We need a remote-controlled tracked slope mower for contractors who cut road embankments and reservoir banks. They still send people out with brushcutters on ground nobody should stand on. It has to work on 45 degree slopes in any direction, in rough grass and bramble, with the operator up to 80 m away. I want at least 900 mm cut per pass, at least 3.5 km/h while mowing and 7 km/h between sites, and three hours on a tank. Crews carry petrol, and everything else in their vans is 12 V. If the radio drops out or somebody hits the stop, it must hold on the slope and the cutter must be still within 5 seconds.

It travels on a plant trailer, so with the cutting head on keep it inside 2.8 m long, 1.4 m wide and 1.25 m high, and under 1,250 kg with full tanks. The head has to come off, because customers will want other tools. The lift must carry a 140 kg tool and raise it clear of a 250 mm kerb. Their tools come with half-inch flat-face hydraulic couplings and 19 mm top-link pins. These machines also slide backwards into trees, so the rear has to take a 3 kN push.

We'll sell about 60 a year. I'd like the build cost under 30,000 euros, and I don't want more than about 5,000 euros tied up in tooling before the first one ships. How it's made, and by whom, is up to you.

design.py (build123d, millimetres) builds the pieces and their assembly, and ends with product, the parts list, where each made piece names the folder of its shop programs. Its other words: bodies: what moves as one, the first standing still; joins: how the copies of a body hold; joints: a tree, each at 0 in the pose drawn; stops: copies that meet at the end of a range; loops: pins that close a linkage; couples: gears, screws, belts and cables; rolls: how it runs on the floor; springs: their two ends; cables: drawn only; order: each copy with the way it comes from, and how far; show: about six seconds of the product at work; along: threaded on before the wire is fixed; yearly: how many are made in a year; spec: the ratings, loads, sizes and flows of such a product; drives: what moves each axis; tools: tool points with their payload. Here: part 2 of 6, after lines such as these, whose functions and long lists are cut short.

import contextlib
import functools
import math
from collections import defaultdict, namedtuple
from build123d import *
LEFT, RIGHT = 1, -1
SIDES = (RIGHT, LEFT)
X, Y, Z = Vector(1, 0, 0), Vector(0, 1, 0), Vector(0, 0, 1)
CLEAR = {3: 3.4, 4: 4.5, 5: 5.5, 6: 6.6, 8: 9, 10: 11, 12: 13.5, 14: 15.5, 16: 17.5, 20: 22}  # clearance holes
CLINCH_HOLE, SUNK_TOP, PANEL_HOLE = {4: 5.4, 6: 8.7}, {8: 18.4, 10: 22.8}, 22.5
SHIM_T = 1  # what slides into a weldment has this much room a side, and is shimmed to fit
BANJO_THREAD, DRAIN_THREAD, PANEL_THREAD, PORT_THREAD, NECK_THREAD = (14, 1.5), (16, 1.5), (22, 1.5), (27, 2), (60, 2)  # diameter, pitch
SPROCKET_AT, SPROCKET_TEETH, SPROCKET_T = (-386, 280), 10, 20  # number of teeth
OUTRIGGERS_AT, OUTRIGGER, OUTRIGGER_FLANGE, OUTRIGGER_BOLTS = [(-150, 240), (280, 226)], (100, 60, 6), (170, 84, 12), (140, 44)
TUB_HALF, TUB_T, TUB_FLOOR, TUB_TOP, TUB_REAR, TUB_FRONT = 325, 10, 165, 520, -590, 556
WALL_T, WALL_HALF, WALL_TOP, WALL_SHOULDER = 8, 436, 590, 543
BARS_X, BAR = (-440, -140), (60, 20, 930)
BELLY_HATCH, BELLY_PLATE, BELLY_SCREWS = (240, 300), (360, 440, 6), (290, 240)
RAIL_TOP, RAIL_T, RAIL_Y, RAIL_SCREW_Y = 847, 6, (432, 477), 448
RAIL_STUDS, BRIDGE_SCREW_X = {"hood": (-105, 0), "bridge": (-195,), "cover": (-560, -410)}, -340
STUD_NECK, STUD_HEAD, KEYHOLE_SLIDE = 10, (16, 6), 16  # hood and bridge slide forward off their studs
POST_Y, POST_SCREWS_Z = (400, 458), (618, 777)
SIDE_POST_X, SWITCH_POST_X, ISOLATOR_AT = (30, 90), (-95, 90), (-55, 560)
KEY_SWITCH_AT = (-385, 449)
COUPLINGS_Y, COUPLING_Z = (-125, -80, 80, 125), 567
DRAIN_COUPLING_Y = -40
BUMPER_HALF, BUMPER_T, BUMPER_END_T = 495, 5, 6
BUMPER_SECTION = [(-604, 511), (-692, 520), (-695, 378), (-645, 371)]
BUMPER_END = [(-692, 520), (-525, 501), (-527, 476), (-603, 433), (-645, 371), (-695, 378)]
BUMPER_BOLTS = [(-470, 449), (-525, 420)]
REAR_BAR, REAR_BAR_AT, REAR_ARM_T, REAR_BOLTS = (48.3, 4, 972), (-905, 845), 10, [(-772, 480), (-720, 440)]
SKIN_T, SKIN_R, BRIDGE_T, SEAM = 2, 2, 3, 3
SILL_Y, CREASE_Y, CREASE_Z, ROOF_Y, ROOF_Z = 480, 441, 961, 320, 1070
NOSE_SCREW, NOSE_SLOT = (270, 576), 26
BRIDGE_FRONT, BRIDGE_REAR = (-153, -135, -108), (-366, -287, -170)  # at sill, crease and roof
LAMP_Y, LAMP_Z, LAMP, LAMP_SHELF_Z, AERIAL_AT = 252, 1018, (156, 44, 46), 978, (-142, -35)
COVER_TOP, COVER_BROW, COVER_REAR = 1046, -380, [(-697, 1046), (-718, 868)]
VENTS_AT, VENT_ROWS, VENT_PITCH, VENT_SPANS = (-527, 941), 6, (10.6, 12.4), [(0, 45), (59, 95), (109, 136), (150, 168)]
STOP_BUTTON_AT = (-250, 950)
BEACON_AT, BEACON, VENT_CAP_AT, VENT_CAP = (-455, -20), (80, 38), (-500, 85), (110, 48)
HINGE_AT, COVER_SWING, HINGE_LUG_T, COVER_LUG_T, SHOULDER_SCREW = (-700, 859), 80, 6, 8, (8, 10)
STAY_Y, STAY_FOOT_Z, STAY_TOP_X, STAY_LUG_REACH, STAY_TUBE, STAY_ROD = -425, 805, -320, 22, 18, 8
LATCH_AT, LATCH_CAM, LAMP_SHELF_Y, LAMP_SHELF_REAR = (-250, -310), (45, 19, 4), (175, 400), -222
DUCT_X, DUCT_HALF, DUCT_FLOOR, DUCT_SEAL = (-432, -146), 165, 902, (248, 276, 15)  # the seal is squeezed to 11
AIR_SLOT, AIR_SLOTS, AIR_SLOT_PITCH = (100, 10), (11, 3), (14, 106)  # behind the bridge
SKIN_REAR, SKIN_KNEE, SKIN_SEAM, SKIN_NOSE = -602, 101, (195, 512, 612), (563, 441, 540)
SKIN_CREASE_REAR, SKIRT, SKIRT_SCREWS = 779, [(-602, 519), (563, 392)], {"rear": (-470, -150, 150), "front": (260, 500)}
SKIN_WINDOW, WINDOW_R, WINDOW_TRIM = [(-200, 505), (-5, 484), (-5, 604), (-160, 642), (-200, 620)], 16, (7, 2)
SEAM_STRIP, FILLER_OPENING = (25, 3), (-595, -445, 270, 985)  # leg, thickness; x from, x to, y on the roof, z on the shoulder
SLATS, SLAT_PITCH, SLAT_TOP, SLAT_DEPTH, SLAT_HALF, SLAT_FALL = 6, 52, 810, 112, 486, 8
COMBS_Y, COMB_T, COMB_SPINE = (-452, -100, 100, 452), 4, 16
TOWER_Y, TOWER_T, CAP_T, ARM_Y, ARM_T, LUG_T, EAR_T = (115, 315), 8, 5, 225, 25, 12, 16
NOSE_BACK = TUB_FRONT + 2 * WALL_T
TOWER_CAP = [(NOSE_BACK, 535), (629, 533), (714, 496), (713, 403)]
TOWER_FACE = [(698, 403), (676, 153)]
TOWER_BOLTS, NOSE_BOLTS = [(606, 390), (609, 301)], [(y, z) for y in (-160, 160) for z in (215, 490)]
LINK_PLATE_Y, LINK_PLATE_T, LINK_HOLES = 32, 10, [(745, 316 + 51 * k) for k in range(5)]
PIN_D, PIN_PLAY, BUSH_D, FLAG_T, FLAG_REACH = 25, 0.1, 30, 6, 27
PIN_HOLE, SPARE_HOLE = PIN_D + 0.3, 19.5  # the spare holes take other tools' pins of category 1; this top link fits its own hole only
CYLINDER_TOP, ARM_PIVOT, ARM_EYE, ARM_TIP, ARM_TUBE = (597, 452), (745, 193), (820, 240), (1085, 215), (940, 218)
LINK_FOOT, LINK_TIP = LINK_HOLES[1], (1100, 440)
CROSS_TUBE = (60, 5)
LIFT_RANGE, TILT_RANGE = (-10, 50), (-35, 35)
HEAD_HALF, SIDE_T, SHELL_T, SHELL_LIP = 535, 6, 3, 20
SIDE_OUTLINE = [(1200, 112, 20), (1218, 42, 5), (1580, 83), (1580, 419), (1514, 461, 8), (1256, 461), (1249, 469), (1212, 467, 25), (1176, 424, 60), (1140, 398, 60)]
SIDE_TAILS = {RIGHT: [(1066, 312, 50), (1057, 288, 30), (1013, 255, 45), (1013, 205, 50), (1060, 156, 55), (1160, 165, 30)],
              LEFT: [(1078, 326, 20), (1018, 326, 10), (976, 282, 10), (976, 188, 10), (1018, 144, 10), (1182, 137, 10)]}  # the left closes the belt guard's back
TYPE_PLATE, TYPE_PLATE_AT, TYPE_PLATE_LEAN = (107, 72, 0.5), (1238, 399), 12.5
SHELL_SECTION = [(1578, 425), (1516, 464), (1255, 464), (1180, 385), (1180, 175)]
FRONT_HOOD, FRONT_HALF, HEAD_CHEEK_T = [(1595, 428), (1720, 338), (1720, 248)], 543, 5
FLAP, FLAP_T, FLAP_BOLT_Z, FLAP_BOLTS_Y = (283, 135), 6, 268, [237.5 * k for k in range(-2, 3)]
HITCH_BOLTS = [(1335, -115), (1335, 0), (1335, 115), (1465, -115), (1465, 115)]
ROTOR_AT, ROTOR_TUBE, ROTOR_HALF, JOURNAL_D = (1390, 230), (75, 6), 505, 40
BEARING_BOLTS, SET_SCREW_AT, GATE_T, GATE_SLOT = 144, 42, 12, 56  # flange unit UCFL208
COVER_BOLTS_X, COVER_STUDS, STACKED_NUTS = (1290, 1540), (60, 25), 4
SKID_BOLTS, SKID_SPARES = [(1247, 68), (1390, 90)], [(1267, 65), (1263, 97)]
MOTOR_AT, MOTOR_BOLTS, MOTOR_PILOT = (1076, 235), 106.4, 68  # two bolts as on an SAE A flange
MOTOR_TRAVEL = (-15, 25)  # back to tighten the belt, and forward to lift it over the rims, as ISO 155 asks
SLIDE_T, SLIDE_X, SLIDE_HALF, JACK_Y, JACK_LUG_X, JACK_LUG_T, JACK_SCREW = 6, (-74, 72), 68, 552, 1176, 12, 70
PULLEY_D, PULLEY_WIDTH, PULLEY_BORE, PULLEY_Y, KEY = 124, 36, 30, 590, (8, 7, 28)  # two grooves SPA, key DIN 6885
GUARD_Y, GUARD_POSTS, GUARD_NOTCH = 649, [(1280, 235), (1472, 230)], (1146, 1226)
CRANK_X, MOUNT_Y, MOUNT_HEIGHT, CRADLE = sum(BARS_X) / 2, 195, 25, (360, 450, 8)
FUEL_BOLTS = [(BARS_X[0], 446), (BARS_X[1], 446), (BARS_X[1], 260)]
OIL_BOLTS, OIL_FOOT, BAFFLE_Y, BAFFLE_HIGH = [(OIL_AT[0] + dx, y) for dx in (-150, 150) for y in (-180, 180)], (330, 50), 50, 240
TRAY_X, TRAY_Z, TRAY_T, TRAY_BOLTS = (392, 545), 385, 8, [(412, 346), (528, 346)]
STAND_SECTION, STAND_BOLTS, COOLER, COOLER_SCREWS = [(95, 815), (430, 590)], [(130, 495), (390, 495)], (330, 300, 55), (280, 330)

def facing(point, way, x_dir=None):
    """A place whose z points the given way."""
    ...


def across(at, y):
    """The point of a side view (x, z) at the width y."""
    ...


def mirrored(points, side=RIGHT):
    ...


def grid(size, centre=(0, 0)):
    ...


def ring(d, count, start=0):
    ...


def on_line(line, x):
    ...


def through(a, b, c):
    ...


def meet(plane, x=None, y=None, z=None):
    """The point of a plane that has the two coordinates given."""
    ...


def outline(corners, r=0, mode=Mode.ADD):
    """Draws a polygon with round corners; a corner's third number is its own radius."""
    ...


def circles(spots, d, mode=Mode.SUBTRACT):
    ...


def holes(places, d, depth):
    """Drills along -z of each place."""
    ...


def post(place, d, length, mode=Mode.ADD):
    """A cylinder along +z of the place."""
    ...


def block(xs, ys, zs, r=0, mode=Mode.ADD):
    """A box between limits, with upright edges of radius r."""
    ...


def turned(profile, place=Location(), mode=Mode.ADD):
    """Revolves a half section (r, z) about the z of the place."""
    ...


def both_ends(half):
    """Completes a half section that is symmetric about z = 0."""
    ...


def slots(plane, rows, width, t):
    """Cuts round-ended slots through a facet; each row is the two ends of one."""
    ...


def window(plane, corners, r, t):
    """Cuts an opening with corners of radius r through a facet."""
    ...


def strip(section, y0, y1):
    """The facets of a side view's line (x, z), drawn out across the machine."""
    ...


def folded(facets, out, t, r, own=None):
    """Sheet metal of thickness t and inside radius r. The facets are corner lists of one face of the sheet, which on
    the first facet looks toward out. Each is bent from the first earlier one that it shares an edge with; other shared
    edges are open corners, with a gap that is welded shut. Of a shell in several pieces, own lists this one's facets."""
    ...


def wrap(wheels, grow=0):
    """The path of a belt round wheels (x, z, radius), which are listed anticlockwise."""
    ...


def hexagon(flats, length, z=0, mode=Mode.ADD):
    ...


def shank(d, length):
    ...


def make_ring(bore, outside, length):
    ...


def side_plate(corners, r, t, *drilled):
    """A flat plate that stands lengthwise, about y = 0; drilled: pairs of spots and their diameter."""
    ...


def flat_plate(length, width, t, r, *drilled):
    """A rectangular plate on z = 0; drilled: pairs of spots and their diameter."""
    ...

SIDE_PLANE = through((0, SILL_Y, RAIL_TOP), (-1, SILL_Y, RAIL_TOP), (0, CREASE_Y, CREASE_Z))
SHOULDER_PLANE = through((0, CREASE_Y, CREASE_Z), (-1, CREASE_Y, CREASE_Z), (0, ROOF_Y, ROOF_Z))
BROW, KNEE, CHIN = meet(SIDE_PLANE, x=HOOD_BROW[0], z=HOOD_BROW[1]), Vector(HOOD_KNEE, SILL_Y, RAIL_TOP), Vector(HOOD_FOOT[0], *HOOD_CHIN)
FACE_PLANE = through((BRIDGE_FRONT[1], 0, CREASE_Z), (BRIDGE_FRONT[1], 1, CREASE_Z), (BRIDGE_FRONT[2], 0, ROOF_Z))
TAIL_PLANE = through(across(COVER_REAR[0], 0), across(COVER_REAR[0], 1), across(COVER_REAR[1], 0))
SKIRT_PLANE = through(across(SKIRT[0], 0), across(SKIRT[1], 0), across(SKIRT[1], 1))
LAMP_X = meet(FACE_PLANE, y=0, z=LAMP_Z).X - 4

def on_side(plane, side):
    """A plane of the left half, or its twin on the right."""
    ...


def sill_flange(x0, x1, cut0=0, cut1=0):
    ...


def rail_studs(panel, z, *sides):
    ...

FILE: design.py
@functools.cache
def make_bridge_face():
    """Sketched in its own plane: x across, y up from the crease."""
    rise = lambda z: (z - CREASE_Z) / FACE_PLANE.y_dir.Z
    inside, top = SHOULDER_PLANE.offset(-BRIDGE_T - 0.7), ROOF_Z - BRIDGE_T - 0.1 - BRIDGE_T * abs(FACE_PLANE.z_dir.Z)
    half = [(meet(inside, x=0, z=CREASE_Z + 2).Y, rise(CREASE_Z + 2), 2), (meet(inside, x=0, z=top).Y, rise(top), 5)]
    with BuildPart() as part:
        with BuildSketch():
            outline(half + [(-x, y, r) for x, y, r in reversed(half)])
            with Locations(*[(side * LAMP_Y, rise(LAMP_Z)) for side in SIDES]):
                RectangleRounded(LAMP[0] + 14, LAMP[1] + 10, 16, mode=Mode.SUBTRACT)
            for z, length, y in ((1035, 88, 103), (1010, 92, 105), (985, 104, 113)):
                with Locations((-y, rise(z)), (y, rise(z))):
                    SlotOverall(length, 11, mode=Mode.SUBTRACT)
                with Locations((0, rise(z))):
                    SlotOverall(length - 18, 11, mode=Mode.SUBTRACT)
            with Locations(*[(side * 345, rise(983)) for side in SIDES]):
                SlotOverall(76, 8, mode=Mode.SUBTRACT)
            with Locations(*[(side * 248, rise(982)) for side in SIDES]):
                SlotOverall(66, 6, mode=Mode.SUBTRACT)
            for side in SIDES:
                outline([(side * y, rise(z)) for y, z in ((346, 1000), (372, 1000), (346, 1022))], 2, Mode.SUBTRACT)
        extrude(amount=-BRIDGE_T)
    return part.part


LAMP_SHELF_FRONT = meet(FACE_PLANE.offset(-BRIDGE_T), y=0, z=LAMP_SHELF_Z - BRIDGE_T).X
LAMP_STUD_X = LAMP_X - LAMP[2] / 2 - 5


@functools.cache
def make_lamp_shelf():
    """The left one; the right is the same, turned over, and the cover's latch hooks under it."""
    with BuildPart() as part:
        with BuildSketch():
            outline([(x, y) for x, y in zip((LAMP_SHELF_FRONT, LAMP_SHELF_REAR, LAMP_SHELF_REAR, LAMP_SHELF_FRONT), sorted(2 * LAMP_SHELF_Y))], 3)
            circles([(LAMP_STUD_X, LAMP_Y)], CLEAR[8])
        extrude(amount=BRIDGE_T / 2, both=True)
    return part.part


@functools.cache
def make_lamp_housing():
    """z = 0 is the foot of its bracket, on the stud's axis."""
    z, front = LAMP_Z - LAMP_SHELF_Z, LAMP[2] / 2 + 5
    with BuildPart() as part:
        with BuildSketch(Plane.YZ.offset(front)):
            with Locations((0, z)):
                RectangleRounded(*LAMP[:2], 13)
        extrude(amount=-LAMP[2])
        block((-10, 10), (-30, 30), (0, 5))
        block((-8, 8), (-14, 14), (5, z))
        turned([(0, 0), *shank(8, 16)])
    return part.part


@functools.cache
def make_lamp_lens():
    z, front = LAMP_Z - LAMP_SHELF_Z, LAMP[2] / 2 + 5
    with BuildPart() as part:
        with BuildSketch(Plane.YZ.offset(front)):
            with Locations((0, z)):
                RectangleRounded(LAMP[0] - 16, LAMP[1] - 12, 8)
        extrude(amount=2)
        for k in range(6):
            turned([(0, 0), (10, 0), (7, 2), (0, 3)], facing((front + 2, 22 * k - 55, z), X))
    return part.part


@functools.cache
def make_aerial():
    with BuildPart() as part:
        turned([(0, 30), (3, 30), (3.5, 8), (8, 5), (8, 0), *shank(6, 8)])
    return part.part


def cover_facets():
    """The rear cover is welded from a roof (the first three facets) and two sides, and its corners are ground smooth."""
    sill, crease = Vector(BRIDGE_REAR[0] - SEAM, SILL_Y, RAIL_TOP), Vector(BRIDGE_REAR[1] - SEAM, CREASE_Y, CREASE_Z)
    front_z = COVER_TOP - 14
    front = meet(SHOULDER_PLANE, x=crease.X + (BRIDGE_REAR[2] - BRIDGE_REAR[1]) * (front_z - CREASE_Z) / (ROOF_Z - CREASE_Z), z=front_z)
    brow, top = (meet(SHOULDER_PLANE, x=x, z=COVER_TOP) for x in (COVER_BROW, COVER_REAR[0][0]))
    tail, low = meet(TAIL_PLANE, y=CREASE_Y, z=CREASE_Z), meet(SIDE_PLANE, x=COVER_REAR[1][0], z=COVER_REAR[1][1])
    heel = Vector(-648, SILL_Y, RAIL_TOP)
    pair = lambda *half: [*half, *mirrored(half)[::-1]]
    flank = [[brow, top, tail, crease, front], [crease, tail, low, heel, sill], sill_flange(heel.X, sill.X)]
    return [pair(brow, top), pair(top, tail, low), pair(brow, front)], flank


SLOPE_FACET = through(*cover_facets()[0][2][:3])
COVER_SLOPE = Plane(across((COVER_BROW, COVER_TOP), 0), SLOPE_FACET.x_dir, SLOPE_FACET.z_dir * math.copysign(1, SLOPE_FACET.z_dir.Z))
LATCH_PLACE = facing(meet(COVER_SLOPE, x=LATCH_AT[0], y=LATCH_AT[1]), COVER_SLOPE.z_dir, Y.cross(COVER_SLOPE.z_dir))
STOP_PLACE = facing(meet(TAIL_PLANE, y=STOP_BUTTON_AT[0], z=STOP_BUTTON_AT[1]), TAIL_PLANE.z_dir * -math.copysign(1, TAIL_PLANE.z_dir.X))


@functools.cache
def make_cover_roof():
    roof, flank = cover_facets()
    with BuildPart() as part:
        folded(roof + [mirrored(facet, side) for side in SIDES for facet in flank], Z, SKIN_T, SKIN_R, range(3))
        holes([STOP_PLACE, LATCH_PLACE, Pos(*BEACON_AT, COVER_TOP)], PANEL_HOLE, SKIN_T)
        holes([Pos(*VENT_CAP_AT, COVER_TOP)], NECK_THREAD[0] + 0.5, SKIN_T)
        middles = [meet(COVER_SLOPE, x=COVER_BROW + 12 + AIR_SLOT_PITCH[0] * i, y=AIR_SLOT_PITCH[1] * (j - 1)) for i in range(AIR_SLOTS[0]) for j in range(AIR_SLOTS[1])]
        slots(COVER_SLOPE, [(p - Y * AIR_SLOT[0] / 2, p + Y * AIR_SLOT[0] / 2) for p in middles], AIR_SLOT[1], SKIN_T)
        x0, x1, y, _ = FILLER_OPENING
        window(Plane.XY.offset(COVER_TOP), [Vector(u, v, COVER_TOP) for u, v in ((x0, y), (x1, y), (x1, SILL_Y), (x0, SILL_Y))], 60, SKIN_T)
    return part.part


def cover_side(side):
    roof, flank = cover_facets()
    (x, z), (lean, pitch), rise = VENTS_AT, VENT_PITCH, 0.4
    corner = lambda along, row: meet(SIDE_PLANE, x=x + along - lean * row, z=z - pitch * row)
    vents = [mirrored([corner(a, k), corner(b, k), corner(b, k - rise), corner(a, k - rise)], side) for k in range(VENT_ROWS) for a, b in VENT_SPANS]
    with BuildPart() as part:
        folded([mirrored(facet, side) for facet in flank] + roof, Z, SKIN_T, SKIN_R, range(3))
        for vent in vents:
            window(on_side(SIDE_PLANE, side), vent, 0, SKIN_T)
        holes([facing(p, -Z) for p in rail_studs("cover", RAIL_TOP, side)], STUD_HEAD[0] + 4, SKIN_T)
        if side == LEFT:  # to the fuel filler
            x0, x1, _, low = FILLER_OPENING
            window(SHOULDER_PLANE, [meet(SHOULDER_PLANE, x=u, z=v) for u, v in ((x0, low), (x1, low), (x1, 2 * COVER_TOP - low), (x0, 2 * COVER_TOP - low))], 60, SKIN_T)
    return part.part


@functools.cache
def make_cover_side_left():
    return cover_side(LEFT)


@functools.cache
def make_cover_side_right():
    return cover_side(RIGHT)


def duct_section():
    """From the top of its rear wall, along the floor and up the front, to the cover's brow."""
    under, (rear, front) = COVER_SLOPE.offset(-SKIN_T - 0.1), DUCT_X
    brow = meet(under, y=0, z=COVER_TOP - SKIN_T - 0.1)
    return [Vector(rear, 0, brow.Z), Vector(rear, 0, DUCT_FLOOR), Vector(front, 0, DUCT_FLOOR), meet(under, x=COVER_BROW + 162, y=0), brow]


@functools.cache
def make_air_duct():
    """It leads fresh air from the roof's slots to the engine's blower, and keeps the bay's hot air from it."""
    section = duct_section()
    rear, floor = strip([(p.X, p.Z) for p in section[:3]], -DUCT_HALF, DUCT_HALF)
    with BuildPart() as part:
        folded([floor, rear, *([p + Y * side * DUCT_HALF for p in section] for side in SIDES)], -Z, SKIN_T, SKIN_R)
        holes([facing((CRANK_X, 0, DUCT_FLOOR), -Z)], DUCT_SEAL[0], SKIN_T)
    return part.part


@functools.cache
def make_duct_front():
    """It is welded in between the duct's sides, and leans back to swing clear of the bridge."""
    foot, top = duct_section()[2:4]
    half, rise = DUCT_HALF - SKIN_T, top - foot
    with BuildPart() as part:
        with BuildSketch(Plane(foot, x_dir=Y, z_dir=Y.cross(rise))):
            outline([(-half, 3.5, 4), (half, 3.5, 4), (half, rise.length), (-half, rise.length)])
        extrude(amount=-SKIN_T)
    return part.part


def make_duct_seal():
    return make_ring(*DUCT_SEAL)


@functools.cache
def make_beacon():
    r, h = BEACON[0] / 2, BEACON[1]
    with BuildPart() as part:
        turned([(0, h), (r - 6, h), (r - 2, h - 4), (r - 2, 12), (r, 12), (r, 0), *threaded_stub(PANEL_THREAD, 16)])
    return part.part


@functools.cache
def make_vent_cap():
    """The bay's heat leaves under its rim once the engine stands."""
    r, h, neck = VENT_CAP[0] / 2, VENT_CAP[1], NECK_THREAD[0] / 2
    with BuildPart() as part:
        turned([(0, h), (r - 5, h), (r, h - 5), (r, 12), (r - 3, 12), (r - 3, h - 4), (neck, h - 4), (neck, 4), (neck + 8, 4), (neck + 8, 0), (neck, 0), (neck, -14), (neck - 4, -14),
                (neck - 4, h - 4), (0, h - 4)])
        holes([facing((x, y, 28), (x, y, 0)) for x, y in ring(2 * neck + 2, 6)], 20, 10)
    return part.part


HINGE_Y = RAIL_Y[0] - HINGE_LUG_T  # the hinge lug's inner face


@functools.cache
def make_hinge_lug():
    """It is welded along the rail's edge, and to the rear post."""
    (x, z), post_x = HINGE_AT, TUB_REAR - RAIL_T
    corners = [(x - 11, z + 11, 10), (x - 11, z - 6, 8), (x + 10, 832, 6), (post_x, 832), (post_x, RAIL_TOP - 1), (x + 32, RAIL_TOP - 1, 10), (x + 8, z + 11, 10)]
    return side_plate(corners, 0, HINGE_LUG_T, ([HINGE_AT], 6))


@functools.cache
def make_cover_lug():
    (x, z), inside = HINGE_AT, Plane(STOP_PLACE).offset(-SKIN_T - 0.05)
    root = [(meet(inside, y=0, z=height).X, height, 0) for height in (z + 76, z + 12)]
    return side_plate([*root, (x - 10, z - 11), (x + 14, z - 11), (x + 14, z + 30)], 8, COVER_LUG_T, ([HINGE_AT], SHOULDER_SCREW[0] + 0.2))


@functools.cache
def make_shoulder_screw():
    """z = 0 is the shoulder's seat."""
    r, length = SHOULDER_SCREW[0] / 2 - 0.01, SHOULDER_SCREW[1]
    with BuildPart() as part:
        turned([(0, length + 5.5), (6.5, length + 5.5), (6.5, length), (r, length), (r, 0), *shank(6, 11)])
        hexagon(4, 4, length + 2.2, Mode.SUBTRACT)
    return part.part


STAY_FOOT = Vector(TUB_REAR + STAY_LUG_REACH, STAY_FOOT_Z)
STAY_TOP = Vector(STAY_TOP_X, meet(SHOULDER_PLANE.offset(-SKIN_T - 0.05), x=0, y=-STAY_Y).Z - STAY_LUG_REACH)
STAY_LENGTH = (STAY_TOP - STAY_FOOT).length
STAY_STROKE = (Vector(HINGE_AT) + (STAY_TOP - Vector(HINGE_AT)).rotate(Axis.Z, COVER_SWING) - STAY_FOOT).length - STAY_LENGTH
STAY_MOUTH, STAY_GUIDE = 35, 20


@functools.cache
def make_stay_lug():
    """About its hole; its root lies toward -x."""
    return side_plate([(-STAY_LUG_REACH, -18, 0), (11, -11), (11, 11), (-STAY_LUG_REACH, 18, 0)], 9, HINGE_LUG_T, ([(0, 0)], 6))


def stay_eye():
    eye(16, SHOULDER_SCREW[1] - 1)
    holes([facing(Y * 10, Y)], SHOULDER_SCREW[0] + 0.1, 20)


@functools.cache
def make_stay_rod():
    """Of the gas spring; z points toward the cover."""
    piston = STAY_MOUTH + STAY_GUIDE + STAY_STROKE
    with BuildPart() as part:
        turned([(0, 6), (STAY_ROD / 2, 6), (STAY_ROD / 2, piston), (7.45, piston), (7.45, piston + 8), (0, piston + 8)])
        stay_eye()
    return part.part


@functools.cache
def make_stay_tube():
    mouth, r = STAY_MOUTH - STAY_LENGTH, STAY_TUBE / 2
    with BuildPart() as part:
        turned([(0, -6), (4, -6), (4, -16), (r, -18), (r, mouth), (STAY_ROD / 2 + 0.05, mouth), (STAY_ROD / 2 + 0.05, mouth + STAY_GUIDE), (7.5, mouth + STAY_GUIDE), (7.5, -22), (0, -22)])
        stay_eye()
    return part.part


LATCH_GRIP = -Plane(LATCH_PLACE).to_local_coords(Vector(LAMP_SHELF_REAR, LATCH_AT[1], LAMP_SHELF_Z - BRIDGE_T)).Z


@functools.cache
def make_latch_housing():
    """The notch at its foot lets the spindle make a quarter turn."""
    with BuildPart() as part:
        turned([(8.1, 5), (12, 5), (14, 2), (14, 0), (11, 0), (11, -18), (10, -18), (10, 2 - LATCH_GRIP), (6.05, 2 - LATCH_GRIP), (6.05, -4), (8.1, -4)])
        block((-2, 11), (-11, 2), (-LATCH_GRIP, 6.1 - LATCH_GRIP), mode=Mode.SUBTRACT)
    return part.part


@functools.cache
def make_latch_spindle():
    """A square key turns it."""
    foot = -LATCH_GRIP - LATCH_CAM[2] + 0.3
    with BuildPart() as part:
        turned([(0, -2), (8, -2), (8, -4), (6, -4), (6, -LATCH_GRIP), (0, -LATCH_GRIP)])
        block((-4, 4), (-4, 4), (-2, 4), 1)
        block((0, 9.5), (-2, 2), (2 - LATCH_GRIP, 6 - LATCH_GRIP))
        block((-4, 4), (-4, 4), (foot, -LATCH_GRIP), 1)
        holes([facing((0, 0, foot), -Z)], 6, 12)
    return part.part


@functools.cache
def make_latch_cam():
    reach, width, t = LATCH_CAM
    with BuildPart() as part:
        with BuildSketch(Plane.XY.offset(-LATCH_GRIP)):
            with Locations(((reach - width / 2) / 2, 0)):
                RectangleRounded(reach + width / 2, width, 6)
            Rectangle(8.1, 8.1, mode=Mode.SUBTRACT)
        extrude(amount=-t)
    return part.part


SKIN_TOP = RAIL_TOP - RAIL_T
UPPER_PLANE = through((SKIN_KNEE, SILL_Y, SKIN_TOP), SKIN_SEAM, (SKIN_REAR, SILL_Y, SKIN_TOP))
SKIN_CORNER = meet(UPPER_PLANE, x=SKIN_REAR, z=SKIN_CREASE_REAR)
LOWER_PLANES = {"rear": through(SKIN_SEAM, SKIN_CORNER, SKIN_CORNER + Z), "front": through(SKIN_NOSE, SKIN_SEAM, Vector(SKIN_SEAM) + Z)}


WINDOW_CORNERS = [meet(LOWER_PLANES["rear"], x=x, z=z) for x, z in SKIN_WINDOW]
WINDOW_PLANE = Plane(WINDOW_CORNERS[0], z_dir=LOWER_PLANES["rear"].z_dir * math.copysign(1, LOWER_PLANES["rear"].z_dir.Y))


def skirt(x, inward=0):
    """The lower edge of the left skins at x."""
    edge = meet(LOWER_PLANES["rear" if x <= SKIN_SEAM[0] else "front"], x=x, z=on_line(SKIRT, x))
    return edge - Y * inward


def skirt_screws(panel, side):
    return [facing(*mirrored([skirt(x, 26)], side), -SKIRT_PLANE.z_dir) for x in SKIRT_SCREWS[panel]]


def slit_crease(a, b, above, side):
    """The skins' long crease is a seam. Three short webs hold it for folding, and a strip is welded behind it."""
    a, b, above = mirrored([a, b, above], side)
    length = (b - a).length
    with Locations(facing((a + b) / 2, through(a, b, a + Z).z_dir + through(a, b, above).z_dir, b - a)):
        for x0, x1 in ((-length, 12 - length / 2), (24 - length / 2, -6), (6, length / 2 - 36), (length / 2 - 24, length)):
            with Locations(((x0 + x1) / 2, 0, 0)):
                Box(x1 - x0, SEAM, 4 * SKIN_T, mode=Mode.SUBTRACT)


def rear_skin(side):
    top, knee, seam = Vector(SKIN_REAR, SILL_Y, SKIN_TOP), Vector(SKIN_KNEE, SILL_Y, SKIN_TOP), Vector(SKIN_SEAM)
    a, b = SKIN_REAR, SKIN_SEAM[0]
    steps = [(SKIN_KNEE - 6, SILL_Y - 18), (24, SILL_Y - 18), (18, RAIL_Y[0]), (-578, RAIL_Y[0]), (-584, SILL_Y - 18), (a, SILL_Y - 18)]  # round the posts
    facets = [[SKIN_CORNER, seam, skirt(b), skirt(a)], [SKIN_CORNER, seam, knee, top], [skirt(a), skirt(b), skirt(b - 3, 40), skirt(a, 40)],
              [top, knee, *(Vector(*p, SKIN_TOP) for p in steps)]]
    heads = [p for panel in RAIL_STUDS for p in rail_studs(panel, SKIN_TOP, side)]  # they hold its top edge
    with BuildPart() as part:
        folded([mirrored(facet, side) for facet in facets], Y * side, SKIN_T, SKIN_R)
        slit_crease(SKIN_CORNER, seam, knee, side)
        holes(skirt_screws("rear", side), CLEAR[6], SKIN_T)
        slots(Plane.XY.offset(SKIN_TOP), [(p - X * 8, p + X * 8) for p in heads], 11, SKIN_T)
        if side == LEFT:  # the battery isolator is reached through it
            window(WINDOW_PLANE, WINDOW_CORNERS, WINDOW_R, SKIN_T)
    return part.part


FRONT_KNEE, FRONT_SEAM = Vector(SKIN_KNEE + SEAM, SILL_Y, SKIN_TOP - 5), meet(LOWER_PLANES["front"], x=SKIN_SEAM[0] + SEAM, z=SKIN_SEAM[2])
FRONT_UPPER_PLANE = through(FRONT_KNEE, FRONT_SEAM, SKIN_NOSE)
# Each seam's two facets, the middle of its strip, and the strip's length
SEAMS = {"Rear": (LOWER_PLANES["rear"], UPPER_PLANE, (SKIN_CORNER + Vector(SKIN_SEAM)) / 2, 720),
         "Front": (LOWER_PLANES["front"], FRONT_UPPER_PLANE, FRONT_SEAM * 0.56 + Vector(SKIN_NOSE) * 0.44, 240),
         "Upright": (UPPER_PLANE, FRONT_UPPER_PLANE, (FRONT_KNEE + FRONT_SEAM) / 2, 130)}


def seam_normals(seam):
    return [plane.z_dir * math.copysign(1, plane.z_dir.Y) for plane in SEAMS[seam][:2]]


def seam_place(seam, side):
    """Where the inner faces of the two facets meet: x along the seam, z outward."""
    (first, second, middle, _), (m, n) = SEAMS[seam], seam_normals(seam)
    u, v = ((plane.origin - middle).dot(normal) - SKIN_T - 0.05 for plane, normal in ((first, m), (second, n)))
    apex = middle + (m * (u - v * m.dot(n)) + n * (v - u * m.dot(n))) / (1 - m.dot(n) ** 2)
    return facing(*mirrored([apex, m + n, m.cross(n)], side))


def seam_strip(seam):
    (leg, t), half, lean = SEAM_STRIP, SEAMS[seam][3] / 2, math.radians(Vector.get_angle(*seam_normals(seam)) / 2)
    edges = [Vector(0, side * leg * math.cos(lean), -leg * math.sin(lean)) for side in SIDES]
    with BuildPart() as part:
        folded([[X * -half, X * half, edge + X * half, edge - X * half] for edge in edges], Z, t, t)
    return part.part


@functools.cache
def make_rear_seam_strip():
    return seam_strip("Rear")


@functools.cache
def make_front_seam_strip():
    return seam_strip("Front")


@functools.cache
def make_upright_seam_strip():
    return seam_strip("Upright")


def front_skin(side):
    a, b = FRONT_SEAM.X, SKIN_NOSE[0]
    knee, seam, nose = FRONT_KNEE, FRONT_SEAM, Vector(SKIN_NOSE)
    tip = seam + (nose - seam) * 0.95
    facets = [[seam, tip, nose - Z * 2, skirt(b), skirt(a)], [seam, tip, knee + (nose - knee) * 0.95, knee], [skirt(a), skirt(b), skirt(b - 12, 40), skirt(a + 3, 40)]]
    with BuildPart() as part:
        folded([mirrored(facet, side) for facet in facets], Y * side, SKIN_T, SKIN_R)
        slit_crease(seam, tip, knee, side)
        holes(skirt_screws("front", side), CLEAR[6], SKIN_T)
    return part.part


@functools.cache
def make_rear_skin_left():
    return rear_skin(LEFT)


@functools.cache
def make_rear_skin_right():
    return rear_skin(RIGHT)


@functools.cache
def make_window_trim():
    """In the plane of the left skin's window; its inner lip is left out."""
    lip, t = WINDOW_TRIM
    with BuildPart() as part:
        for grow, height, mode in ((lip, t, Mode.ADD), (0.3, -SKIN_T - t, Mode.ADD), (-t, t, Mode.SUBTRACT), (-t, -SKIN_T - t, Mode.SUBTRACT)):
            with BuildSketch():
                outline([tuple(WINDOW_PLANE.to_local_coords(p))[:2] for p in WINDOW_CORNERS], WINDOW_R)
                offset(amount=grow)
            extrude(amount=height, mode=mode)
    return part.part


@functools.cache
def make_front_skin_left():
    return front_skin(LEFT)


@functools.cache
def make_front_skin_right():
    return front_skin(RIGHT)


def slat(half, combs):
    """It falls toward its tip; the ends and the tip are folded down, and the root is notched for the combs."""
    root, tip = Vector(0, half, 0), Vector(-SLAT_DEPTH, half, -SLAT_FALL)
    face, notch = through(root, tip, Vector()), COMB_T / 2 + 0.3
    end = [root, tip, tip - Z * 13, root - Z * 26]
    with BuildPart() as part:
        folded([[root, tip, *mirrored([tip, root])], end, mirrored(end), [tip, end[2], *mirrored([end[2], tip])]], Z, SKIN_T, SKIN_R)
        for y in combs:
            window(face, [meet(face, x=x, y=y + dy) for x, dy in ((5, -notch), (5, notch), (-COMB_SPINE - 0.5, notch), (-COMB_SPINE - 0.5, -notch))], 0, SKIN_T)
    return part.part


SHORT_SLAT_Y = sum(COMBS_Y[2:]) / 2


@functools.cache
def make_slat():
    return slat(SLAT_HALF, COMBS_Y)


@functools.cache
def make_short_slat():
    return slat(SLAT_HALF - SHORT_SLAT_Y, [y - SHORT_SLAT_Y for y in COMBS_Y[2:]])


@functools.cache
def make_slat_comb():
    """A finger under each slat."""
    reach, fingers = SLAT_DEPTH - 8, []
    for z in (SLAT_TOP - SLAT_PITCH * k for k in range(SLATS)):
        under = lambda depth, drop=0: (-depth, z - SKIN_T - 0.05 - SLAT_FALL * depth / SLAT_DEPTH - drop)
        fingers += [under(COMB_SPINE), under(reach), under(reach, 8), under(COMB_SPINE, 19)]
    return side_plate([(0, SLAT_TOP + 2), (-COMB_SPINE, SLAT_TOP + 2), *fingers, (0, fingers[-1][1])], 0, COMB_T)


@functools.cache
def make_grille_post():
    bottom, top = SLAT_TOP - SLAT_PITCH * (SLATS - 1) - 20, SLAT_TOP + 20
    with BuildPart() as part:
        with BuildSketch(Plane.YZ):
            with Locations((0, (bottom + top) / 2)):
                RectangleRounded(POST_Y[1] - POST_Y[0], top - bottom, 4)
            circles([(0, z) for z in POST_SCREWS_Z], CLEAR[6])
        extrude(amount=-RAIL_T)
    return part.part


@functools.cache
def make_bumper_beam():
    with BuildPart() as part:
        folded(strip(BUMPER_SECTION, BUMPER_END_T - BUMPER_HALF, BUMPER_HALF - BUMPER_END_T), Z, BUMPER_T, 6)
    return part.part


@functools.cache
def make_bumper_end():
    return side_plate(BUMPER_END, 6, BUMPER_END_T, ([(-555, 492)], 8))


@functools.cache
def make_bumper_arm():
    (x0, z0), (x1, z1) = BUMPER_SECTION[1:3]
    back = lambda z: x1 + BUMPER_T + 0.1 + (x0 - x1) * (z - z1) / (z0 - z1)
    return side_plate([(back(395), 395, 0), (back(490), 490, 0), (-445, 478), (-445, 430), (-505, 395)], 8, WALL_T, (BUMPER_BOLTS, CLEAR[12]))


@functools.cache
def make_bumper_ear():
    """It stands on the beam's outer face, in line with the arm inside, and carries the rear guard."""
    (x0, z0), (x1, z1) = BUMPER_SECTION[1:3]
    face = lambda z: x1 - 0.1 + (x0 - x1) * (z - z1) / (z0 - z1)
    return side_plate([(face(395), 395, 0), (face(500), 500, 0), (-797, 500), (-797, 472)], 8, WALL_T, (REAR_BOLTS, CLEAR[12]))


def make_rear_guard_bar():
    d, wall, length = REAR_BAR
    return make_ring(d - 2 * wall, d, length)


@functools.cache
def make_rear_guard_arm():
    with BuildPart() as part:
        with BuildSketch(Plane.XZ):
            add(Plane.XZ.to_local_coords(Face(Wire(wrap([(*REAR_BAR_AT, 36), *((x, z, 22) for x, z in REAR_BOLTS)])))))
            circles([REAR_BAR_AT], REAR_BAR[0] + 0.4)
            circles(REAR_BOLTS, CLEAR[12])
        extrude(amount=REAR_ARM_T / 2, both=True)
    return part.part


# ---------------------------------------------------------------- chassis

FENDER_T = 6
FENDER_PLACE = facing(across(SKIRT[0], 0) + SKIRT_PLANE.z_dir * (SKIN_T + FENDER_T / 2), SKIRT_PLANE.z_dir, SKIRT_PLANE.x_dir)
FENDER_TOP = SKIRT_PLANE.offset(SKIN_T + FENDER_T)
OUTRIGGER_HOLES = [p for at in OUTRIGGERS_AT for p in grid(OUTRIGGER_BOLTS, at)]
MOUNT_SPOTS = [(x, side * MOUNT_Y) for x in BARS_X for side in SIDES]
HOSE_HOLES, HOSE_HOLE = [(side * ARM_Y, 335) for side in SIDES], 76


@functools.cache
def make_tub():
    panel = lambda a, b: [Vector(TUB_REAR, *a), Vector(TUB_FRONT, *a), Vector(TUB_FRONT, *b), Vector(TUB_REAR, *b)]
    with BuildPart() as part:
        folded([panel((-TUB_HALF, TUB_FLOOR), (TUB_HALF, TUB_FLOOR)), *(panel((side * TUB_HALF, TUB_FLOOR), (side * TUB_HALF, TUB_TOP)) for side in SIDES)], -Z, TUB_T, 16)
        for side in SIDES:
            for spots, d in (([SPROCKET_AT], 126), (OUTRIGGER_HOLES + BUMPER_BOLTS, CLEAR[12]), (TRAY_BOLTS, CLEAR[8]), (STAND_BOLTS, CLEAR[6])):
                holes([facing(across(p, side * TUB_HALF), Y * side) for p in spots], d, TUB_T)
        with BuildSketch(Plane.XY.offset(TUB_FLOOR)):
            with Locations((CRANK_X, 0)):
                RectangleRounded(*BELLY_HATCH, 30)
            circles(grid(BELLY_SCREWS, (CRANK_X, 0)) + OIL_BOLTS, 8, Mode.ADD)
            circles(MOUNT_SPOTS, 30, Mode.ADD)  # a socket reaches the engine mounts' bolts through these
        extrude(amount=TUB_T, mode=Mode.SUBTRACT)
    return part.part


@functools.cache
def make_belly_guard():
    return flat_plate(*BELLY_PLATE, 20, (grid(BELLY_SCREWS), CLEAR[8]), (grid((120, 160)), 16))


@functools.cache
def make_front_wall():
    wing = SKIRT[1][1] + 2 * SKIN_T
    half = [(TUB_HALF, TUB_FLOOR), (TUB_HALF, wing), (WALL_HALF, wing), (WALL_HALF, WALL_SHOULDER), (WALL_HALF - 12, WALL_SHOULDER), (WALL_HALF - 12, WALL_TOP)]
    with BuildPart() as part:
        with BuildSketch(Plane.YZ):
            outline(half + [(-y, z) for y, z in reversed(half)], 3)
            circles([(y, COUPLING_Z) for y in COUPLINGS_Y] + [KEY_SWITCH_AT], PANEL_HOLE)
            circles([(DRAIN_COUPLING_Y, COUPLING_Z)], DRAIN_THREAD[0] + 0.5)
            circles([(side * NOSE_SCREW[0], NOSE_SCREW[1]) for side in SIDES], 8)
            circles(NOSE_BOLTS, CLEAR[12])
            circles(HOSE_HOLES, HOSE_HOLE)
        extrude(amount=WALL_T)
    return part.part


@functools.cache
def make_rear_wall():
    with BuildPart() as part:
        with BuildSketch(Plane.YZ):
            with Locations((0, (TUB_FLOOR + TUB_TOP) / 2)):
                RectangleRounded(2 * TUB_HALF, TUB_TOP - TUB_FLOOR, 8)
            with Locations((0, 260)), GridLocations(130, 30, 4, 3):
                SlotOverall(100, 14, mode=Mode.SUBTRACT)
        extrude(amount=-TUB_T)
    return part.part


@functools.cache
def make_nose_ear():
    x = TUB_FRONT + WALL_T
    return side_plate([(x, 265, 0), (636, 275), (636, 414), (x, 414, 0)], 12, EAR_T, (TOWER_BOLTS, 16))


@functools.cache
def make_nose_shim():
    """Its tail is reached under the tower."""
    return side_plate([(588, 200), (627, 200), (627, 410), (588, 410)], 8, SHIM_T, (TOWER_BOLTS, CLEAR[16]))


@functools.cache
def make_hose_grommet():
    """It is pushed through the front wall and the nose's back."""
    r = HOSE_HOLE / 2
    with BuildPart() as part:
        turned([(r - 4, 3), (r + 4, 3), (r + 4, 0), (r + 0.4, 0), (r + 0.4, -2 * WALL_T - 2), (r - 4, -2 * WALL_T - 2)])
    return part.part

@functools.cache
def make_fender():
    local = lambda p: tuple(Plane(FENDER_PLACE).to_local_coords(p))[:2]
    edge = [local(skirt(x, 5)) for x in (TUB_REAR - RAIL_T, SKIN_SEAM[0], TUB_FRONT - 0.8)]
    with BuildPart() as part:
        with BuildSketch():
            outline([(edge[0][0], TUB_HALF), *edge, (edge[2][0], TUB_HALF)])
            circles([local(skirt(x, 26)) for xs in SKIRT_SCREWS.values() for x in xs], 6)
        extrude(amount=FENDER_T / 2, both=True)
    return part.part


SHELF_BOLTS = [(BARS_X[0], -446), (BARS_X[1], -446)]
BAR_THREADS = sorted({y for _, y in FUEL_BOLTS + SHELF_BOLTS})


@functools.cache
def make_cross_bar():
    """Flat bar along y, on z = 0."""
    with BuildPart() as part:
        block((-BAR[0] / 2, BAR[0] / 2), (-BAR[2] / 2, BAR[2] / 2), (0, BAR[1]))
        holes([Pos(0, y, BAR[1]) for y in BAR_THREADS], 10, BAR[1])
        holes([Pos(0, side * MOUNT_Y, BAR[1]) for side in SIDES], CLEAR[10], BAR[1])
    return part.part


@functools.cache
def make_rear_post():
    bottom = meet(FENDER_TOP, x=TUB_REAR - RAIL_T, y=0).Z
    with BuildPart() as part:
        with BuildSketch(Plane.YZ):
            with Locations((0, (bottom + SKIN_TOP) / 2)):
                Rectangle(POST_Y[1] - POST_Y[0], SKIN_TOP - bottom)
            circles([(0, z) for z in POST_SCREWS_Z], 6)
        extrude(amount=-RAIL_T)
    return part.part


def post_outline(xs):
    return [(x, meet(FENDER_TOP, x=x, y=0).Z) for x in xs] + [(xs[1], SKIN_TOP), (SIDE_POST_X[0], SKIN_TOP)]


@functools.cache
def make_side_post():
    return side_plate(post_outline(SIDE_POST_X), 0, RAIL_T)


@functools.cache
def make_switch_post():
    return side_plate(post_outline(SWITCH_POST_X) + [(SIDE_POST_X[0], 660, 10), (SWITCH_POST_X[0], 660, 10)], 0, RAIL_T, ([ISOLATOR_AT], PANEL_HOLE))


def rail(side):
    """The hoods stand on it, and the skins tuck under it."""
    knee = [Vector(SKIN_KNEE + 1, y, RAIL_TOP) for y in RAIL_Y]
    end = [Vector(TUB_FRONT, y - 39, on_line([(SKIN_KNEE + 1, RAIL_TOP), (CHIN.X - 3, CHIN.Z)], TUB_FRONT)) for y in RAIL_Y]
    tail = [Vector(-705, RAIL_Y[1], RAIL_TOP), Vector(-705, RAIL_Y[0], RAIL_TOP)]
    with BuildPart() as part:
        folded([mirrored(knee + tail, side), mirrored(knee + end[::-1], side), mirrored(end + [p - Z * 50 for p in end[::-1]], side)], Z, RAIL_T, 8)
        holes([Pos(x, side * RAIL_SCREW_Y, RAIL_TOP) for xs in RAIL_STUDS.values() for x in xs], CLEAR[6], RAIL_T)
        holes([Pos(BRIDGE_SCREW_X, side * RAIL_SCREW_Y, RAIL_TOP)], 6, RAIL_T)
    return part.part


@functools.cache
def make_rail_left():
    return rail(LEFT)


@functools.cache
def make_rail_right():
    return rail(RIGHT)


# ---------------------------------------------------------------- nose and lift

TOWER_OUTLINE = TOWER_CAP + [(698, 400), (692, 332), TOWER_FACE[1], (NOSE_BACK, 158)]
TOWER_INSIDE = (TOWER_Y[0] + TOWER_T, TOWER_Y[1] - TOWER_T)
CYLINDER_EYE, BARREL_D, LIFT_BORE, LIFT_ROD, OIL_WAY = 52, 50, 40, 22, 6
LIFT_PISTON, TILT_PISTON = (105, 135), (140, 176)  # along the barrels, as drawn
LIFT_PORTS = [facing((-40, 0, 50), Z - X), facing((-46, 0, 102), -Z - X)]  # cap side, rod side
LUG_GAP = ARM_T + 2
LIFT_LENGTH = math.dist(CYLINDER_TOP, ARM_EYE)
LIFT_TRAVEL = [(Vector(ARM_PIVOT) + (Vector(ARM_EYE) - Vector(ARM_PIVOT)).rotate(Axis.Z, angle) - Vector(CYLINDER_TOP)).length - LIFT_LENGTH for angle in LIFT_RANGE[::-1]]
LINK_LENGTH = math.dist(LINK_FOOT, LINK_TIP)
PIN_GRIPS = {"tower": TOWER_Y[1] - ARM_Y + CYLINDER_EYE / 2 + 1 + LUG_T, "arm": LUG_GAP + 2 * LUG_T, "link": 2 * (LINK_PLATE_Y + LINK_PLATE_T)}
GREASE_AT, GREASE_BORE, GREASE_HOLE, NIPPLE_THREAD = -PIN_GRIPS["arm"] / 2, 5, 3, (6, 8)
CLIP_AT, CLIP_HOLE = -PIN_GRIPS["link"] - 3, 4.5


def flag_screw(at):
    return at[0], at[1] - FLAG_REACH


def tower_face_x(z):
    return on_line([p[::-1] for p in TOWER_FACE], z)


@functools.cache
def make_nose_back():
    with BuildPart() as part:
        with BuildSketch(Plane.YZ):
            with Locations((0, 345)):
                RectangleRounded(2 * (TOWER_INSIDE[1] - EAR_T - 9), 366, 4)
            circles(NOSE_BOLTS, CLEAR[12])
            circles(HOSE_HOLES, HOSE_HOLE)
        extrude(amount=-WALL_T)
    return part.part


@functools.cache
def make_tower_outer_wall():
    return side_plate(TOWER_OUTLINE, 3, TOWER_T, (TOWER_BOLTS, CLEAR[16]), ([CYLINDER_TOP], PIN_HOLE), ([flag_screw(CYLINDER_TOP)], 8))


@functools.cache
def make_tower_inner_wall():
    return side_plate(TOWER_OUTLINE, 3, TOWER_T)


@functools.cache
def make_tower_cap():
    half = (TOWER_INSIDE[1] - TOWER_INSIDE[0]) / 2
    z = TOWER_CAP[-1][1]
    with BuildPart() as part:
        folded(strip(TOWER_CAP, -half, half), Z, CAP_T, 6)
        front = through(*strip(TOWER_CAP, 0, 1)[-1][:3])
        window(front, [meet(front, y=y, z=z + rise) for y, rise in ((-50, -20), (50, -20), (0, 36))], 12, CAP_T)
    return part.part


@functools.cache
def make_tower_face():
    """Sketched in its own plane, from its lower edge up; the cylinder passes through its slot."""
    half, length, middle = (TOWER_INSIDE[1] - TOWER_INSIDE[0]) / 2, math.dist(*TOWER_FACE), ARM_Y - sum(TOWER_INSIDE) / 2
    slot = [(middle - 28, length), (middle - 28, 148, 20), (middle + 28, 148, 20), (middle + 28, length)]
    with BuildPart() as part:
        with BuildSketch():
            outline([(-half, 0), (-half, length), *slot, (half, length), (half, 0)])
        extrude(amount=TOWER_T / 2, both=True)
    return part.part


@functools.cache
def make_cylinder_lug():
    return side_plate([(NOSE_BACK, 405, 0), (634, 432), (634, 474), (NOSE_BACK, 500, 0)], 18, LUG_T, ([CYLINDER_TOP], PIN_HOLE))


@functools.cache
def make_pivot_lug():
    corners = [(tower_face_x(156), 156, 0), (776, 146), (784, 218), (712, 288, 10), (tower_face_x(290), 290, 0)]
    return side_plate(corners, 26, LUG_T, ([ARM_PIVOT], PIN_HOLE), ([flag_screw(ARM_PIVOT)], 8))


@functools.cache
def make_link_plate():
    return side_plate([(NOSE_BACK, 200, 0), (680, 200), (776, 290), (776, 543), (700, 543), (NOSE_BACK, 526, 0)], 16, LINK_PLATE_T, ([LINK_FOOT], PIN_HOLE),
                      ([at for at in LINK_HOLES if at != LINK_FOOT], SPARE_HOLE), ([flag_screw(LINK_FOOT)], 8))


@functools.cache
def make_lift_arm():
    eyes = [ARM_PIVOT, ARM_TIP, ARM_EYE]
    with BuildPart() as part:
        with BuildSketch(Plane.XZ):
            add(Plane.XZ.to_local_coords(Face(Wire(wrap([(*ARM_PIVOT, 28), (ARM_TUBE[0], ARM_TUBE[1] - 2, 48), (*ARM_TIP, 28), (ARM_TUBE[0], ARM_TUBE[1] + 2, 48),
                    (*ARM_EYE, 28)])))))
            circles(eyes, BUSH_D)
            circles([ARM_TUBE], CROSS_TUBE[0] + 0.4)
        extrude(amount=ARM_T / 2, both=True)
    return part.part


CROSS_TUBE_LENGTH = 2 * ARM_Y + ARM_T + 16


def make_cross_tube():
    return make_ring(CROSS_TUBE[0] - 2 * CROSS_TUBE[1], CROSS_TUBE[0], CROSS_TUBE_LENGTH)


@functools.cache
def make_tube_plug():
    r, ribs = CROSS_TUBE[0] / 2, CROSS_TUBE[0] / 2 - CROSS_TUBE[1] + 0.4
    with BuildPart() as part:
        turned([(0, 5), (r - 3, 5), (r, 2), (r, 0), (ribs, 0), (ribs, -15), (r - 8, -15), (r - 8, 0), (0, 0)])
    return part.part


BUSH_PROFILE = both_ends([(PIN_D / 2 + 0.06, ARM_T / 2 - 0.5), (PIN_D / 2 + 0.5, ARM_T / 2), (BUSH_D / 2 - 0.5, ARM_T / 2), (BUSH_D / 2 + 0.04, ARM_T / 2 - 1)])


@functools.cache
def make_arm_bush():
    with BuildPart() as part:
        turned(BUSH_PROFILE)
    return part.part


def pin_profile(kind):
    """z = 0 is the face that its flag lies on."""
    r, end = (PIN_D - PIN_PLAY / 2) / 2, -PIN_GRIPS[kind] - (14 if kind == "link" else 3)
    return [(0, FLAG_T + 4), (r - 1, FLAG_T + 4), (r, FLAG_T + 3), (r, end + 2), (r - 1.5, end), (0, end)]


def pin(kind):
    with BuildPart() as part:
        turned(pin_profile(kind))
        if kind == "link":
            holes([facing((PIN_D, 0, CLIP_AT), X)], CLIP_HOLE, 2 * PIN_D)
        if kind == "arm":  # grease goes down the middle and out into the bush
            top, (d, depth), r = pin_profile(kind)[0][1], NIPPLE_THREAD, GREASE_BORE / 2
            turned([(0, top), (d / 2, top), (d / 2, top - depth), (r, top - depth), (r, GREASE_AT - 3), (0, GREASE_AT - 3 - 0.6 * r)], mode=Mode.SUBTRACT)
            holes([facing((PIN_D, 0, GREASE_AT), X)], GREASE_HOLE, PIN_D)
    return part.part


@functools.cache
def make_tower_pin():
    return pin("tower")


@functools.cache
def make_arm_pin():
    return pin("arm")


@functools.cache
def make_link_pin():
    return pin("link")


@functools.cache
def make_pin_flag():
    with BuildPart() as part:
        with BuildSketch():
            add(Plane.XZ.to_local_coords(Face(Wire(wrap([(0, 0, 19), (FLAG_REACH, 0, 11)])))))
            circles([(0, 0)], PIN_D + 0.2)
            circles([(FLAG_REACH, 0)], CLEAR[8])
        extrude(amount=FLAG_T)
    return part.part


def eye(d, width):
    """An eye at the origin, whose pin lies along y."""
    post(facing(Y * (-width / 2), Y), d, width)


def eye_bore():
    holes([facing(Y * 50, Y)], PIN_D + PIN_PLAY, 100)


def cylinder_bore(bore, rod, piston, travel, recess):
    """From the gland down. At each end of its travel the piston meets a shoulder, and behind that lies the recess that the port opens into."""
    low, high, r = piston[0] + travel[0], piston[1] + travel[1], bore / 2
    return [(rod / 2 + 0.05, high + recess), (r - 4, high + recess), (r - 4, high), (r, high), (r, low), (r - 4, low), (r - 4, low - recess), (0, low - recess)]


def oil_way(*corners):
    """Drillings from corner to corner; each runs on a little, so that they meet."""
    for a, b in zip(corners, corners[1:]):
        post(facing(a, Vector(b) - Vector(a)), OIL_WAY, math.dist(a, b) + 1, Mode.SUBTRACT)


@functools.cache
def make_lift_barrel():
    """Double-acting, 40 / 22, stroke 88; z points along the rod. A pipe outside leads to the rod side."""
    pipe, far = -BARREL_D / 2 - 5.5, LIFT_PISTON[1] + LIFT_TRAVEL[1] + 3.5
    with BuildPart() as part:
        eye(44, CYLINDER_EYE)
        turned([(0, 12), (18, 12), (BARREL_D / 2, 19), (BARREL_D / 2, 174), (LIFT_ROD / 2 + 0.05, 174), *cylinder_bore(LIFT_BORE, LIFT_ROD, LIFT_PISTON, LIFT_TRAVEL, 8)])
        for port, length in zip(LIFT_PORTS, (24, 22)):
            post(port * Pos(0, 0, -length), 16, length)
        block((pipe - 7, -22), (-7, 7), (far - 8, far + 8), 3)
        post(Pos(pipe, 0, 114), 12, far - 114)
        oil_way((-41, 0, 51), (-15, 0, 25))
        oil_way((-47, 0, 101), (pipe, 0, 117.5), (pipe, 0, far), (-14, 0, far))
        eye_bore()
    return part.part


@functools.cache
def make_lift_rod():
    """With piston and clevis; the origin is the clevis pin."""
    (back, front), half = (z - LIFT_LENGTH for z in LIFT_PISTON), PIN_GRIPS["arm"] / 2
    with BuildPart() as part:
        eye(44, 2 * half)
        block((-22, 22), (-half, half), (-55, 0))
        block((-30, 30), (-LUG_GAP / 2, LUG_GAP / 2), (-45, 30), mode=Mode.SUBTRACT)
        holes([facing((0, half, -FLAG_REACH), Y)], 8, 2 * half)
        turned([(0, back), (LIFT_BORE / 2 - 0.05, back), (LIFT_BORE / 2 - 0.05, front), (LIFT_ROD / 2, front), (LIFT_ROD / 2, -50), (0, -50)])
        eye_bore()
    return part.part


TILT_PORTS, PORT_HEIGHT, BANJO_HEIGHT, ELBOW = (100, 248), 41, 22, (94, 235)


@functools.cache
def make_tilt_barrel():
    """Hydraulic top link, 50 / 28, stroke 70; z points along the rod, x upward."""
    with BuildPart() as part:
        eye(48, 2 * LINK_PLATE_Y - 2)
        turned([(0, 14), (18, 14), (29, 32), (29, 262), (14.05, 262), *cylinder_bore(50, 28, TILT_PISTON, TILT_RANGE, 24)])
        for z in TILT_PORTS:
            post(facing((26, 0, z), X), 22, PORT_HEIGHT - 26)
        holes([facing((PORT_HEIGHT, 0, z), X) for z in TILT_PORTS], BANJO_THREAD[0], 13)
        oil_way((29, 0, TILT_PORTS[0] - 2), (19, 0, TILT_PORTS[0] - 2))
        oil_way((30, 0, TILT_PORTS[1]), (19, 0, TILT_PORTS[1] - 17))
        eye_bore()
    return part.part


@functools.cache
def make_tilt_valve():
    """The top link's pilot check valve, with its banjo eyes and elbows."""
    with BuildPart() as part:
        block((30, 76), (-18, 18), (145, 230), 2)
        post(facing((PORT_HEIGHT + BANJO_HEIGHT / 2, 0, TILT_PORTS[0]), Z), 14, TILT_PORTS[1] - TILT_PORTS[0])
        for z in TILT_PORTS:
            post(facing((PORT_HEIGHT, 0, z), X), 24, BANJO_HEIGHT)
        holes([facing((PORT_HEIGHT + BANJO_HEIGHT, 0, z), X) for z in TILT_PORTS], BANJO_THREAD[0] + 0.3, BANJO_HEIGHT)
        for z in (175, 208):
            post(facing((76, 0, z), X), 19, 26)
        for y, z in ((-10, 175), (10, 208)):
            post(facing((ELBOW[0], y, z), Z), 17, ELBOW[1] - z)
    return part.part


@functools.cache
def make_tilt_rod():
    back, front = (z - LINK_LENGTH for z in TILT_PISTON)
    with BuildPart() as part:
        eye(48, 2 * LINK_PLATE_Y - 2)
        turned([(0, back), (24.95, back), (24.95, front), (14, front), (14, -18), (0, -18)])
        eye_bore()
    return part.part


def threaded_stub(thread, length):
    return [(thread[0] / 2, 0), (thread[0] / 2, -length), (0, -length)]


@functools.cache
def make_banjo_bolt():
    with BuildPart() as part:
        hexagon(19, 7)
        turned([(0, 0), *threaded_stub(BANJO_THREAD, BANJO_HEIGHT + 10)])
    return part.part


@functools.cache
def make_quick_coupling():
    """Half-inch flat-face coupling, mated, with the hose's ferrule."""
    with BuildPart() as part:
        turned([(0, 200), (13, 200), (13, 158), (9, 158), (9, 112), (17, 112), (17, 72), (13, 70), (13, 60), (15, 58), (15, 16), (14, 16), (14, 0),
                *threaded_stub(PANEL_THREAD, 26)])
        for z, length in ((0, 14), (112, 16), (136, 16)):
            hexagon(30, length, z)
    return part.part


DRAIN_COUPLING_LENGTH = 150


@functools.cache
def make_drain_coupling():
    """Three-eighths flat-face coupling, mated, with the hose's ferrule."""
    with BuildPart() as part:
        turned([(0, DRAIN_COUPLING_LENGTH), (9, DRAIN_COUPLING_LENGTH), (9, 118), (7, 118), (7, 96), (14, 96), (14, 60), (10, 58), (10, 12), (10, 0), *threaded_stub(DRAIN_THREAD, 26)])
        for z, length in ((0, 12), (96, 14)):
            hexagon(22, length, z)
    return part.part


@functools.cache
def make_key_switch():
    with BuildPart() as part:
        turned([(0, 8), (9, 8), (12, 5), (19, 4), (20, 0), *threaded_stub(PANEL_THREAD, 45)])
        block((-10, 10), (-2, 2), (8, 28), 1)
    return part.part


# ---------------------------------------------------------------- flail head

HEAD_INSIDE = HEAD_HALF - SIDE_T
BEARING_HOLES = [(ROTOR_AT[0], ROTOR_AT[1] + side * BEARING_BOLTS / 2) for side in (1, -1)]
MOTOR_HOLES = [(MOTOR_AT[0], MOTOR_AT[1] + side * MOTOR_BOLTS / 2) for side in (1, -1)]
COVER_HOLES = [(x, ROTOR_AT[1]) for x in COVER_BOLTS_X]
SHELL_TOP = SHELL_SECTION[1][1]
REAR_SLOPE = strip(SHELL_SECTION[2:4], 0, 1)[0]
REAR_PLANE = through(REAR_SLOPE[0], REAR_SLOPE[3], REAR_SLOPE[1])
REAR_OUT = REAR_PLANE.z_dir * math.copysign(1, REAR_PLANE.z_dir.Z)
HITCH_PLACES = [Pos(*p, SHELL_TOP) for p in HITCH_BOLTS] + [facing(meet(REAR_PLANE, x=1214, y=side * 115), REAR_OUT) for side in SIDES]
FRONT_X = FRONT_HOOD[-1][0]
FLAP_PLACES = [facing((FRONT_X, y, FLAP_BOLT_Z), X) for y in FLAP_BOLTS_Y]
BELT_Y = PULLEY_Y + PULLEY_WIDTH / 2
GUARD_T = 2
SET_SCREW_TURNS = [Rot(0, 0, angle) for angle in (0, 120)]


def head_side(side):
    x, z = ROTOR_AT
    with BuildPart() as part:
        with BuildSketch(Plane.XZ):
            outline(SIDE_OUTLINE + SIDE_TAILS[side])
            with Locations((x, z - 100)):  # the rotor's journal comes up this slot
                SlotCenterToCenter(200, GATE_SLOT, rotation=90, mode=Mode.SUBTRACT)
            circles(BEARING_HOLES[:1], CLEAR[14])
            circles(SKID_BOLTS[:1], CLEAR[12])
            circles(SKID_SPARES, CLEAR[10])  # the top link sets the height of cut
            with Locations((1146, 384)):
                Rectangle(10, 10, rotation=45, mode=Mode.SUBTRACT)
            if side == RIGHT:
                circles(COVER_HOLES, 8)
            else:  # the motor's slots
                circles(GUARD_POSTS, CLEAR[8])
                for spots, width in (([MOTOR_AT], MOTOR_PILOT + 2), (MOTOR_HOLES, CLEAR[10])):
                    with Locations(*[(u + sum(MOTOR_TRAVEL) / 2, v) for u, v in spots]):
                        SlotCenterToCenter(MOTOR_TRAVEL[1] - MOTOR_TRAVEL[0], width, mode=Mode.SUBTRACT)
        extrude(amount=SIDE_T / 2, both=True)
    return part.part


@functools.cache
def make_head_side_left():
    return head_side(LEFT)


@functools.cache
def make_head_side_right():
    return head_side(RIGHT)


@functools.cache
def make_type_plate():
    return flat_plate(*TYPE_PLATE, 4)


@functools.cache
def make_motor_slide():
    """It is bolted to the motor through the side plate, and covers the slots; the jack screw pushes on its tab."""
    (x, z), (rear, front) = MOTOR_AT, SLIDE_X
    half = [(front, 20), (front - 20, 20), (front - 20, SLIDE_HALF - 30), (front - 50, SLIDE_HALF), (rear + 30, SLIDE_HALF), (rear, SLIDE_HALF - 32)]
    base = [Vector(x + u, HEAD_HALF, z + v) for u, v in half + [(u, -v) for u, v in reversed(half)]]
    rise = Y * (JACK_Y + 24 - HEAD_HALF)
    with BuildPart() as part:
        folded([base, [base[0], base[-1], base[-1] + rise, base[0] + rise]], -Y, SLIDE_T, SLIDE_T)
        holes([facing(across(MOTOR_AT, HEAD_HALF), -Y)], MOTOR_PILOT + 0.5, SLIDE_T)
        holes([facing(across(p, HEAD_HALF), -Y) for p in MOTOR_HOLES], CLEAR[10], SLIDE_T)
    return part.part


@functools.cache
def make_jack_lug():
    """About its screw; x points away from the side plate."""
    root = HEAD_HALF - JACK_Y
    with BuildPart() as part:
        with BuildSketch():
            outline([(root, -24, 0), (15, -15), (15, 15), (root, 24, 0)], 8)
            circles([(0, 0)], 10)
        extrude(amount=JACK_LUG_T)
    return part.part
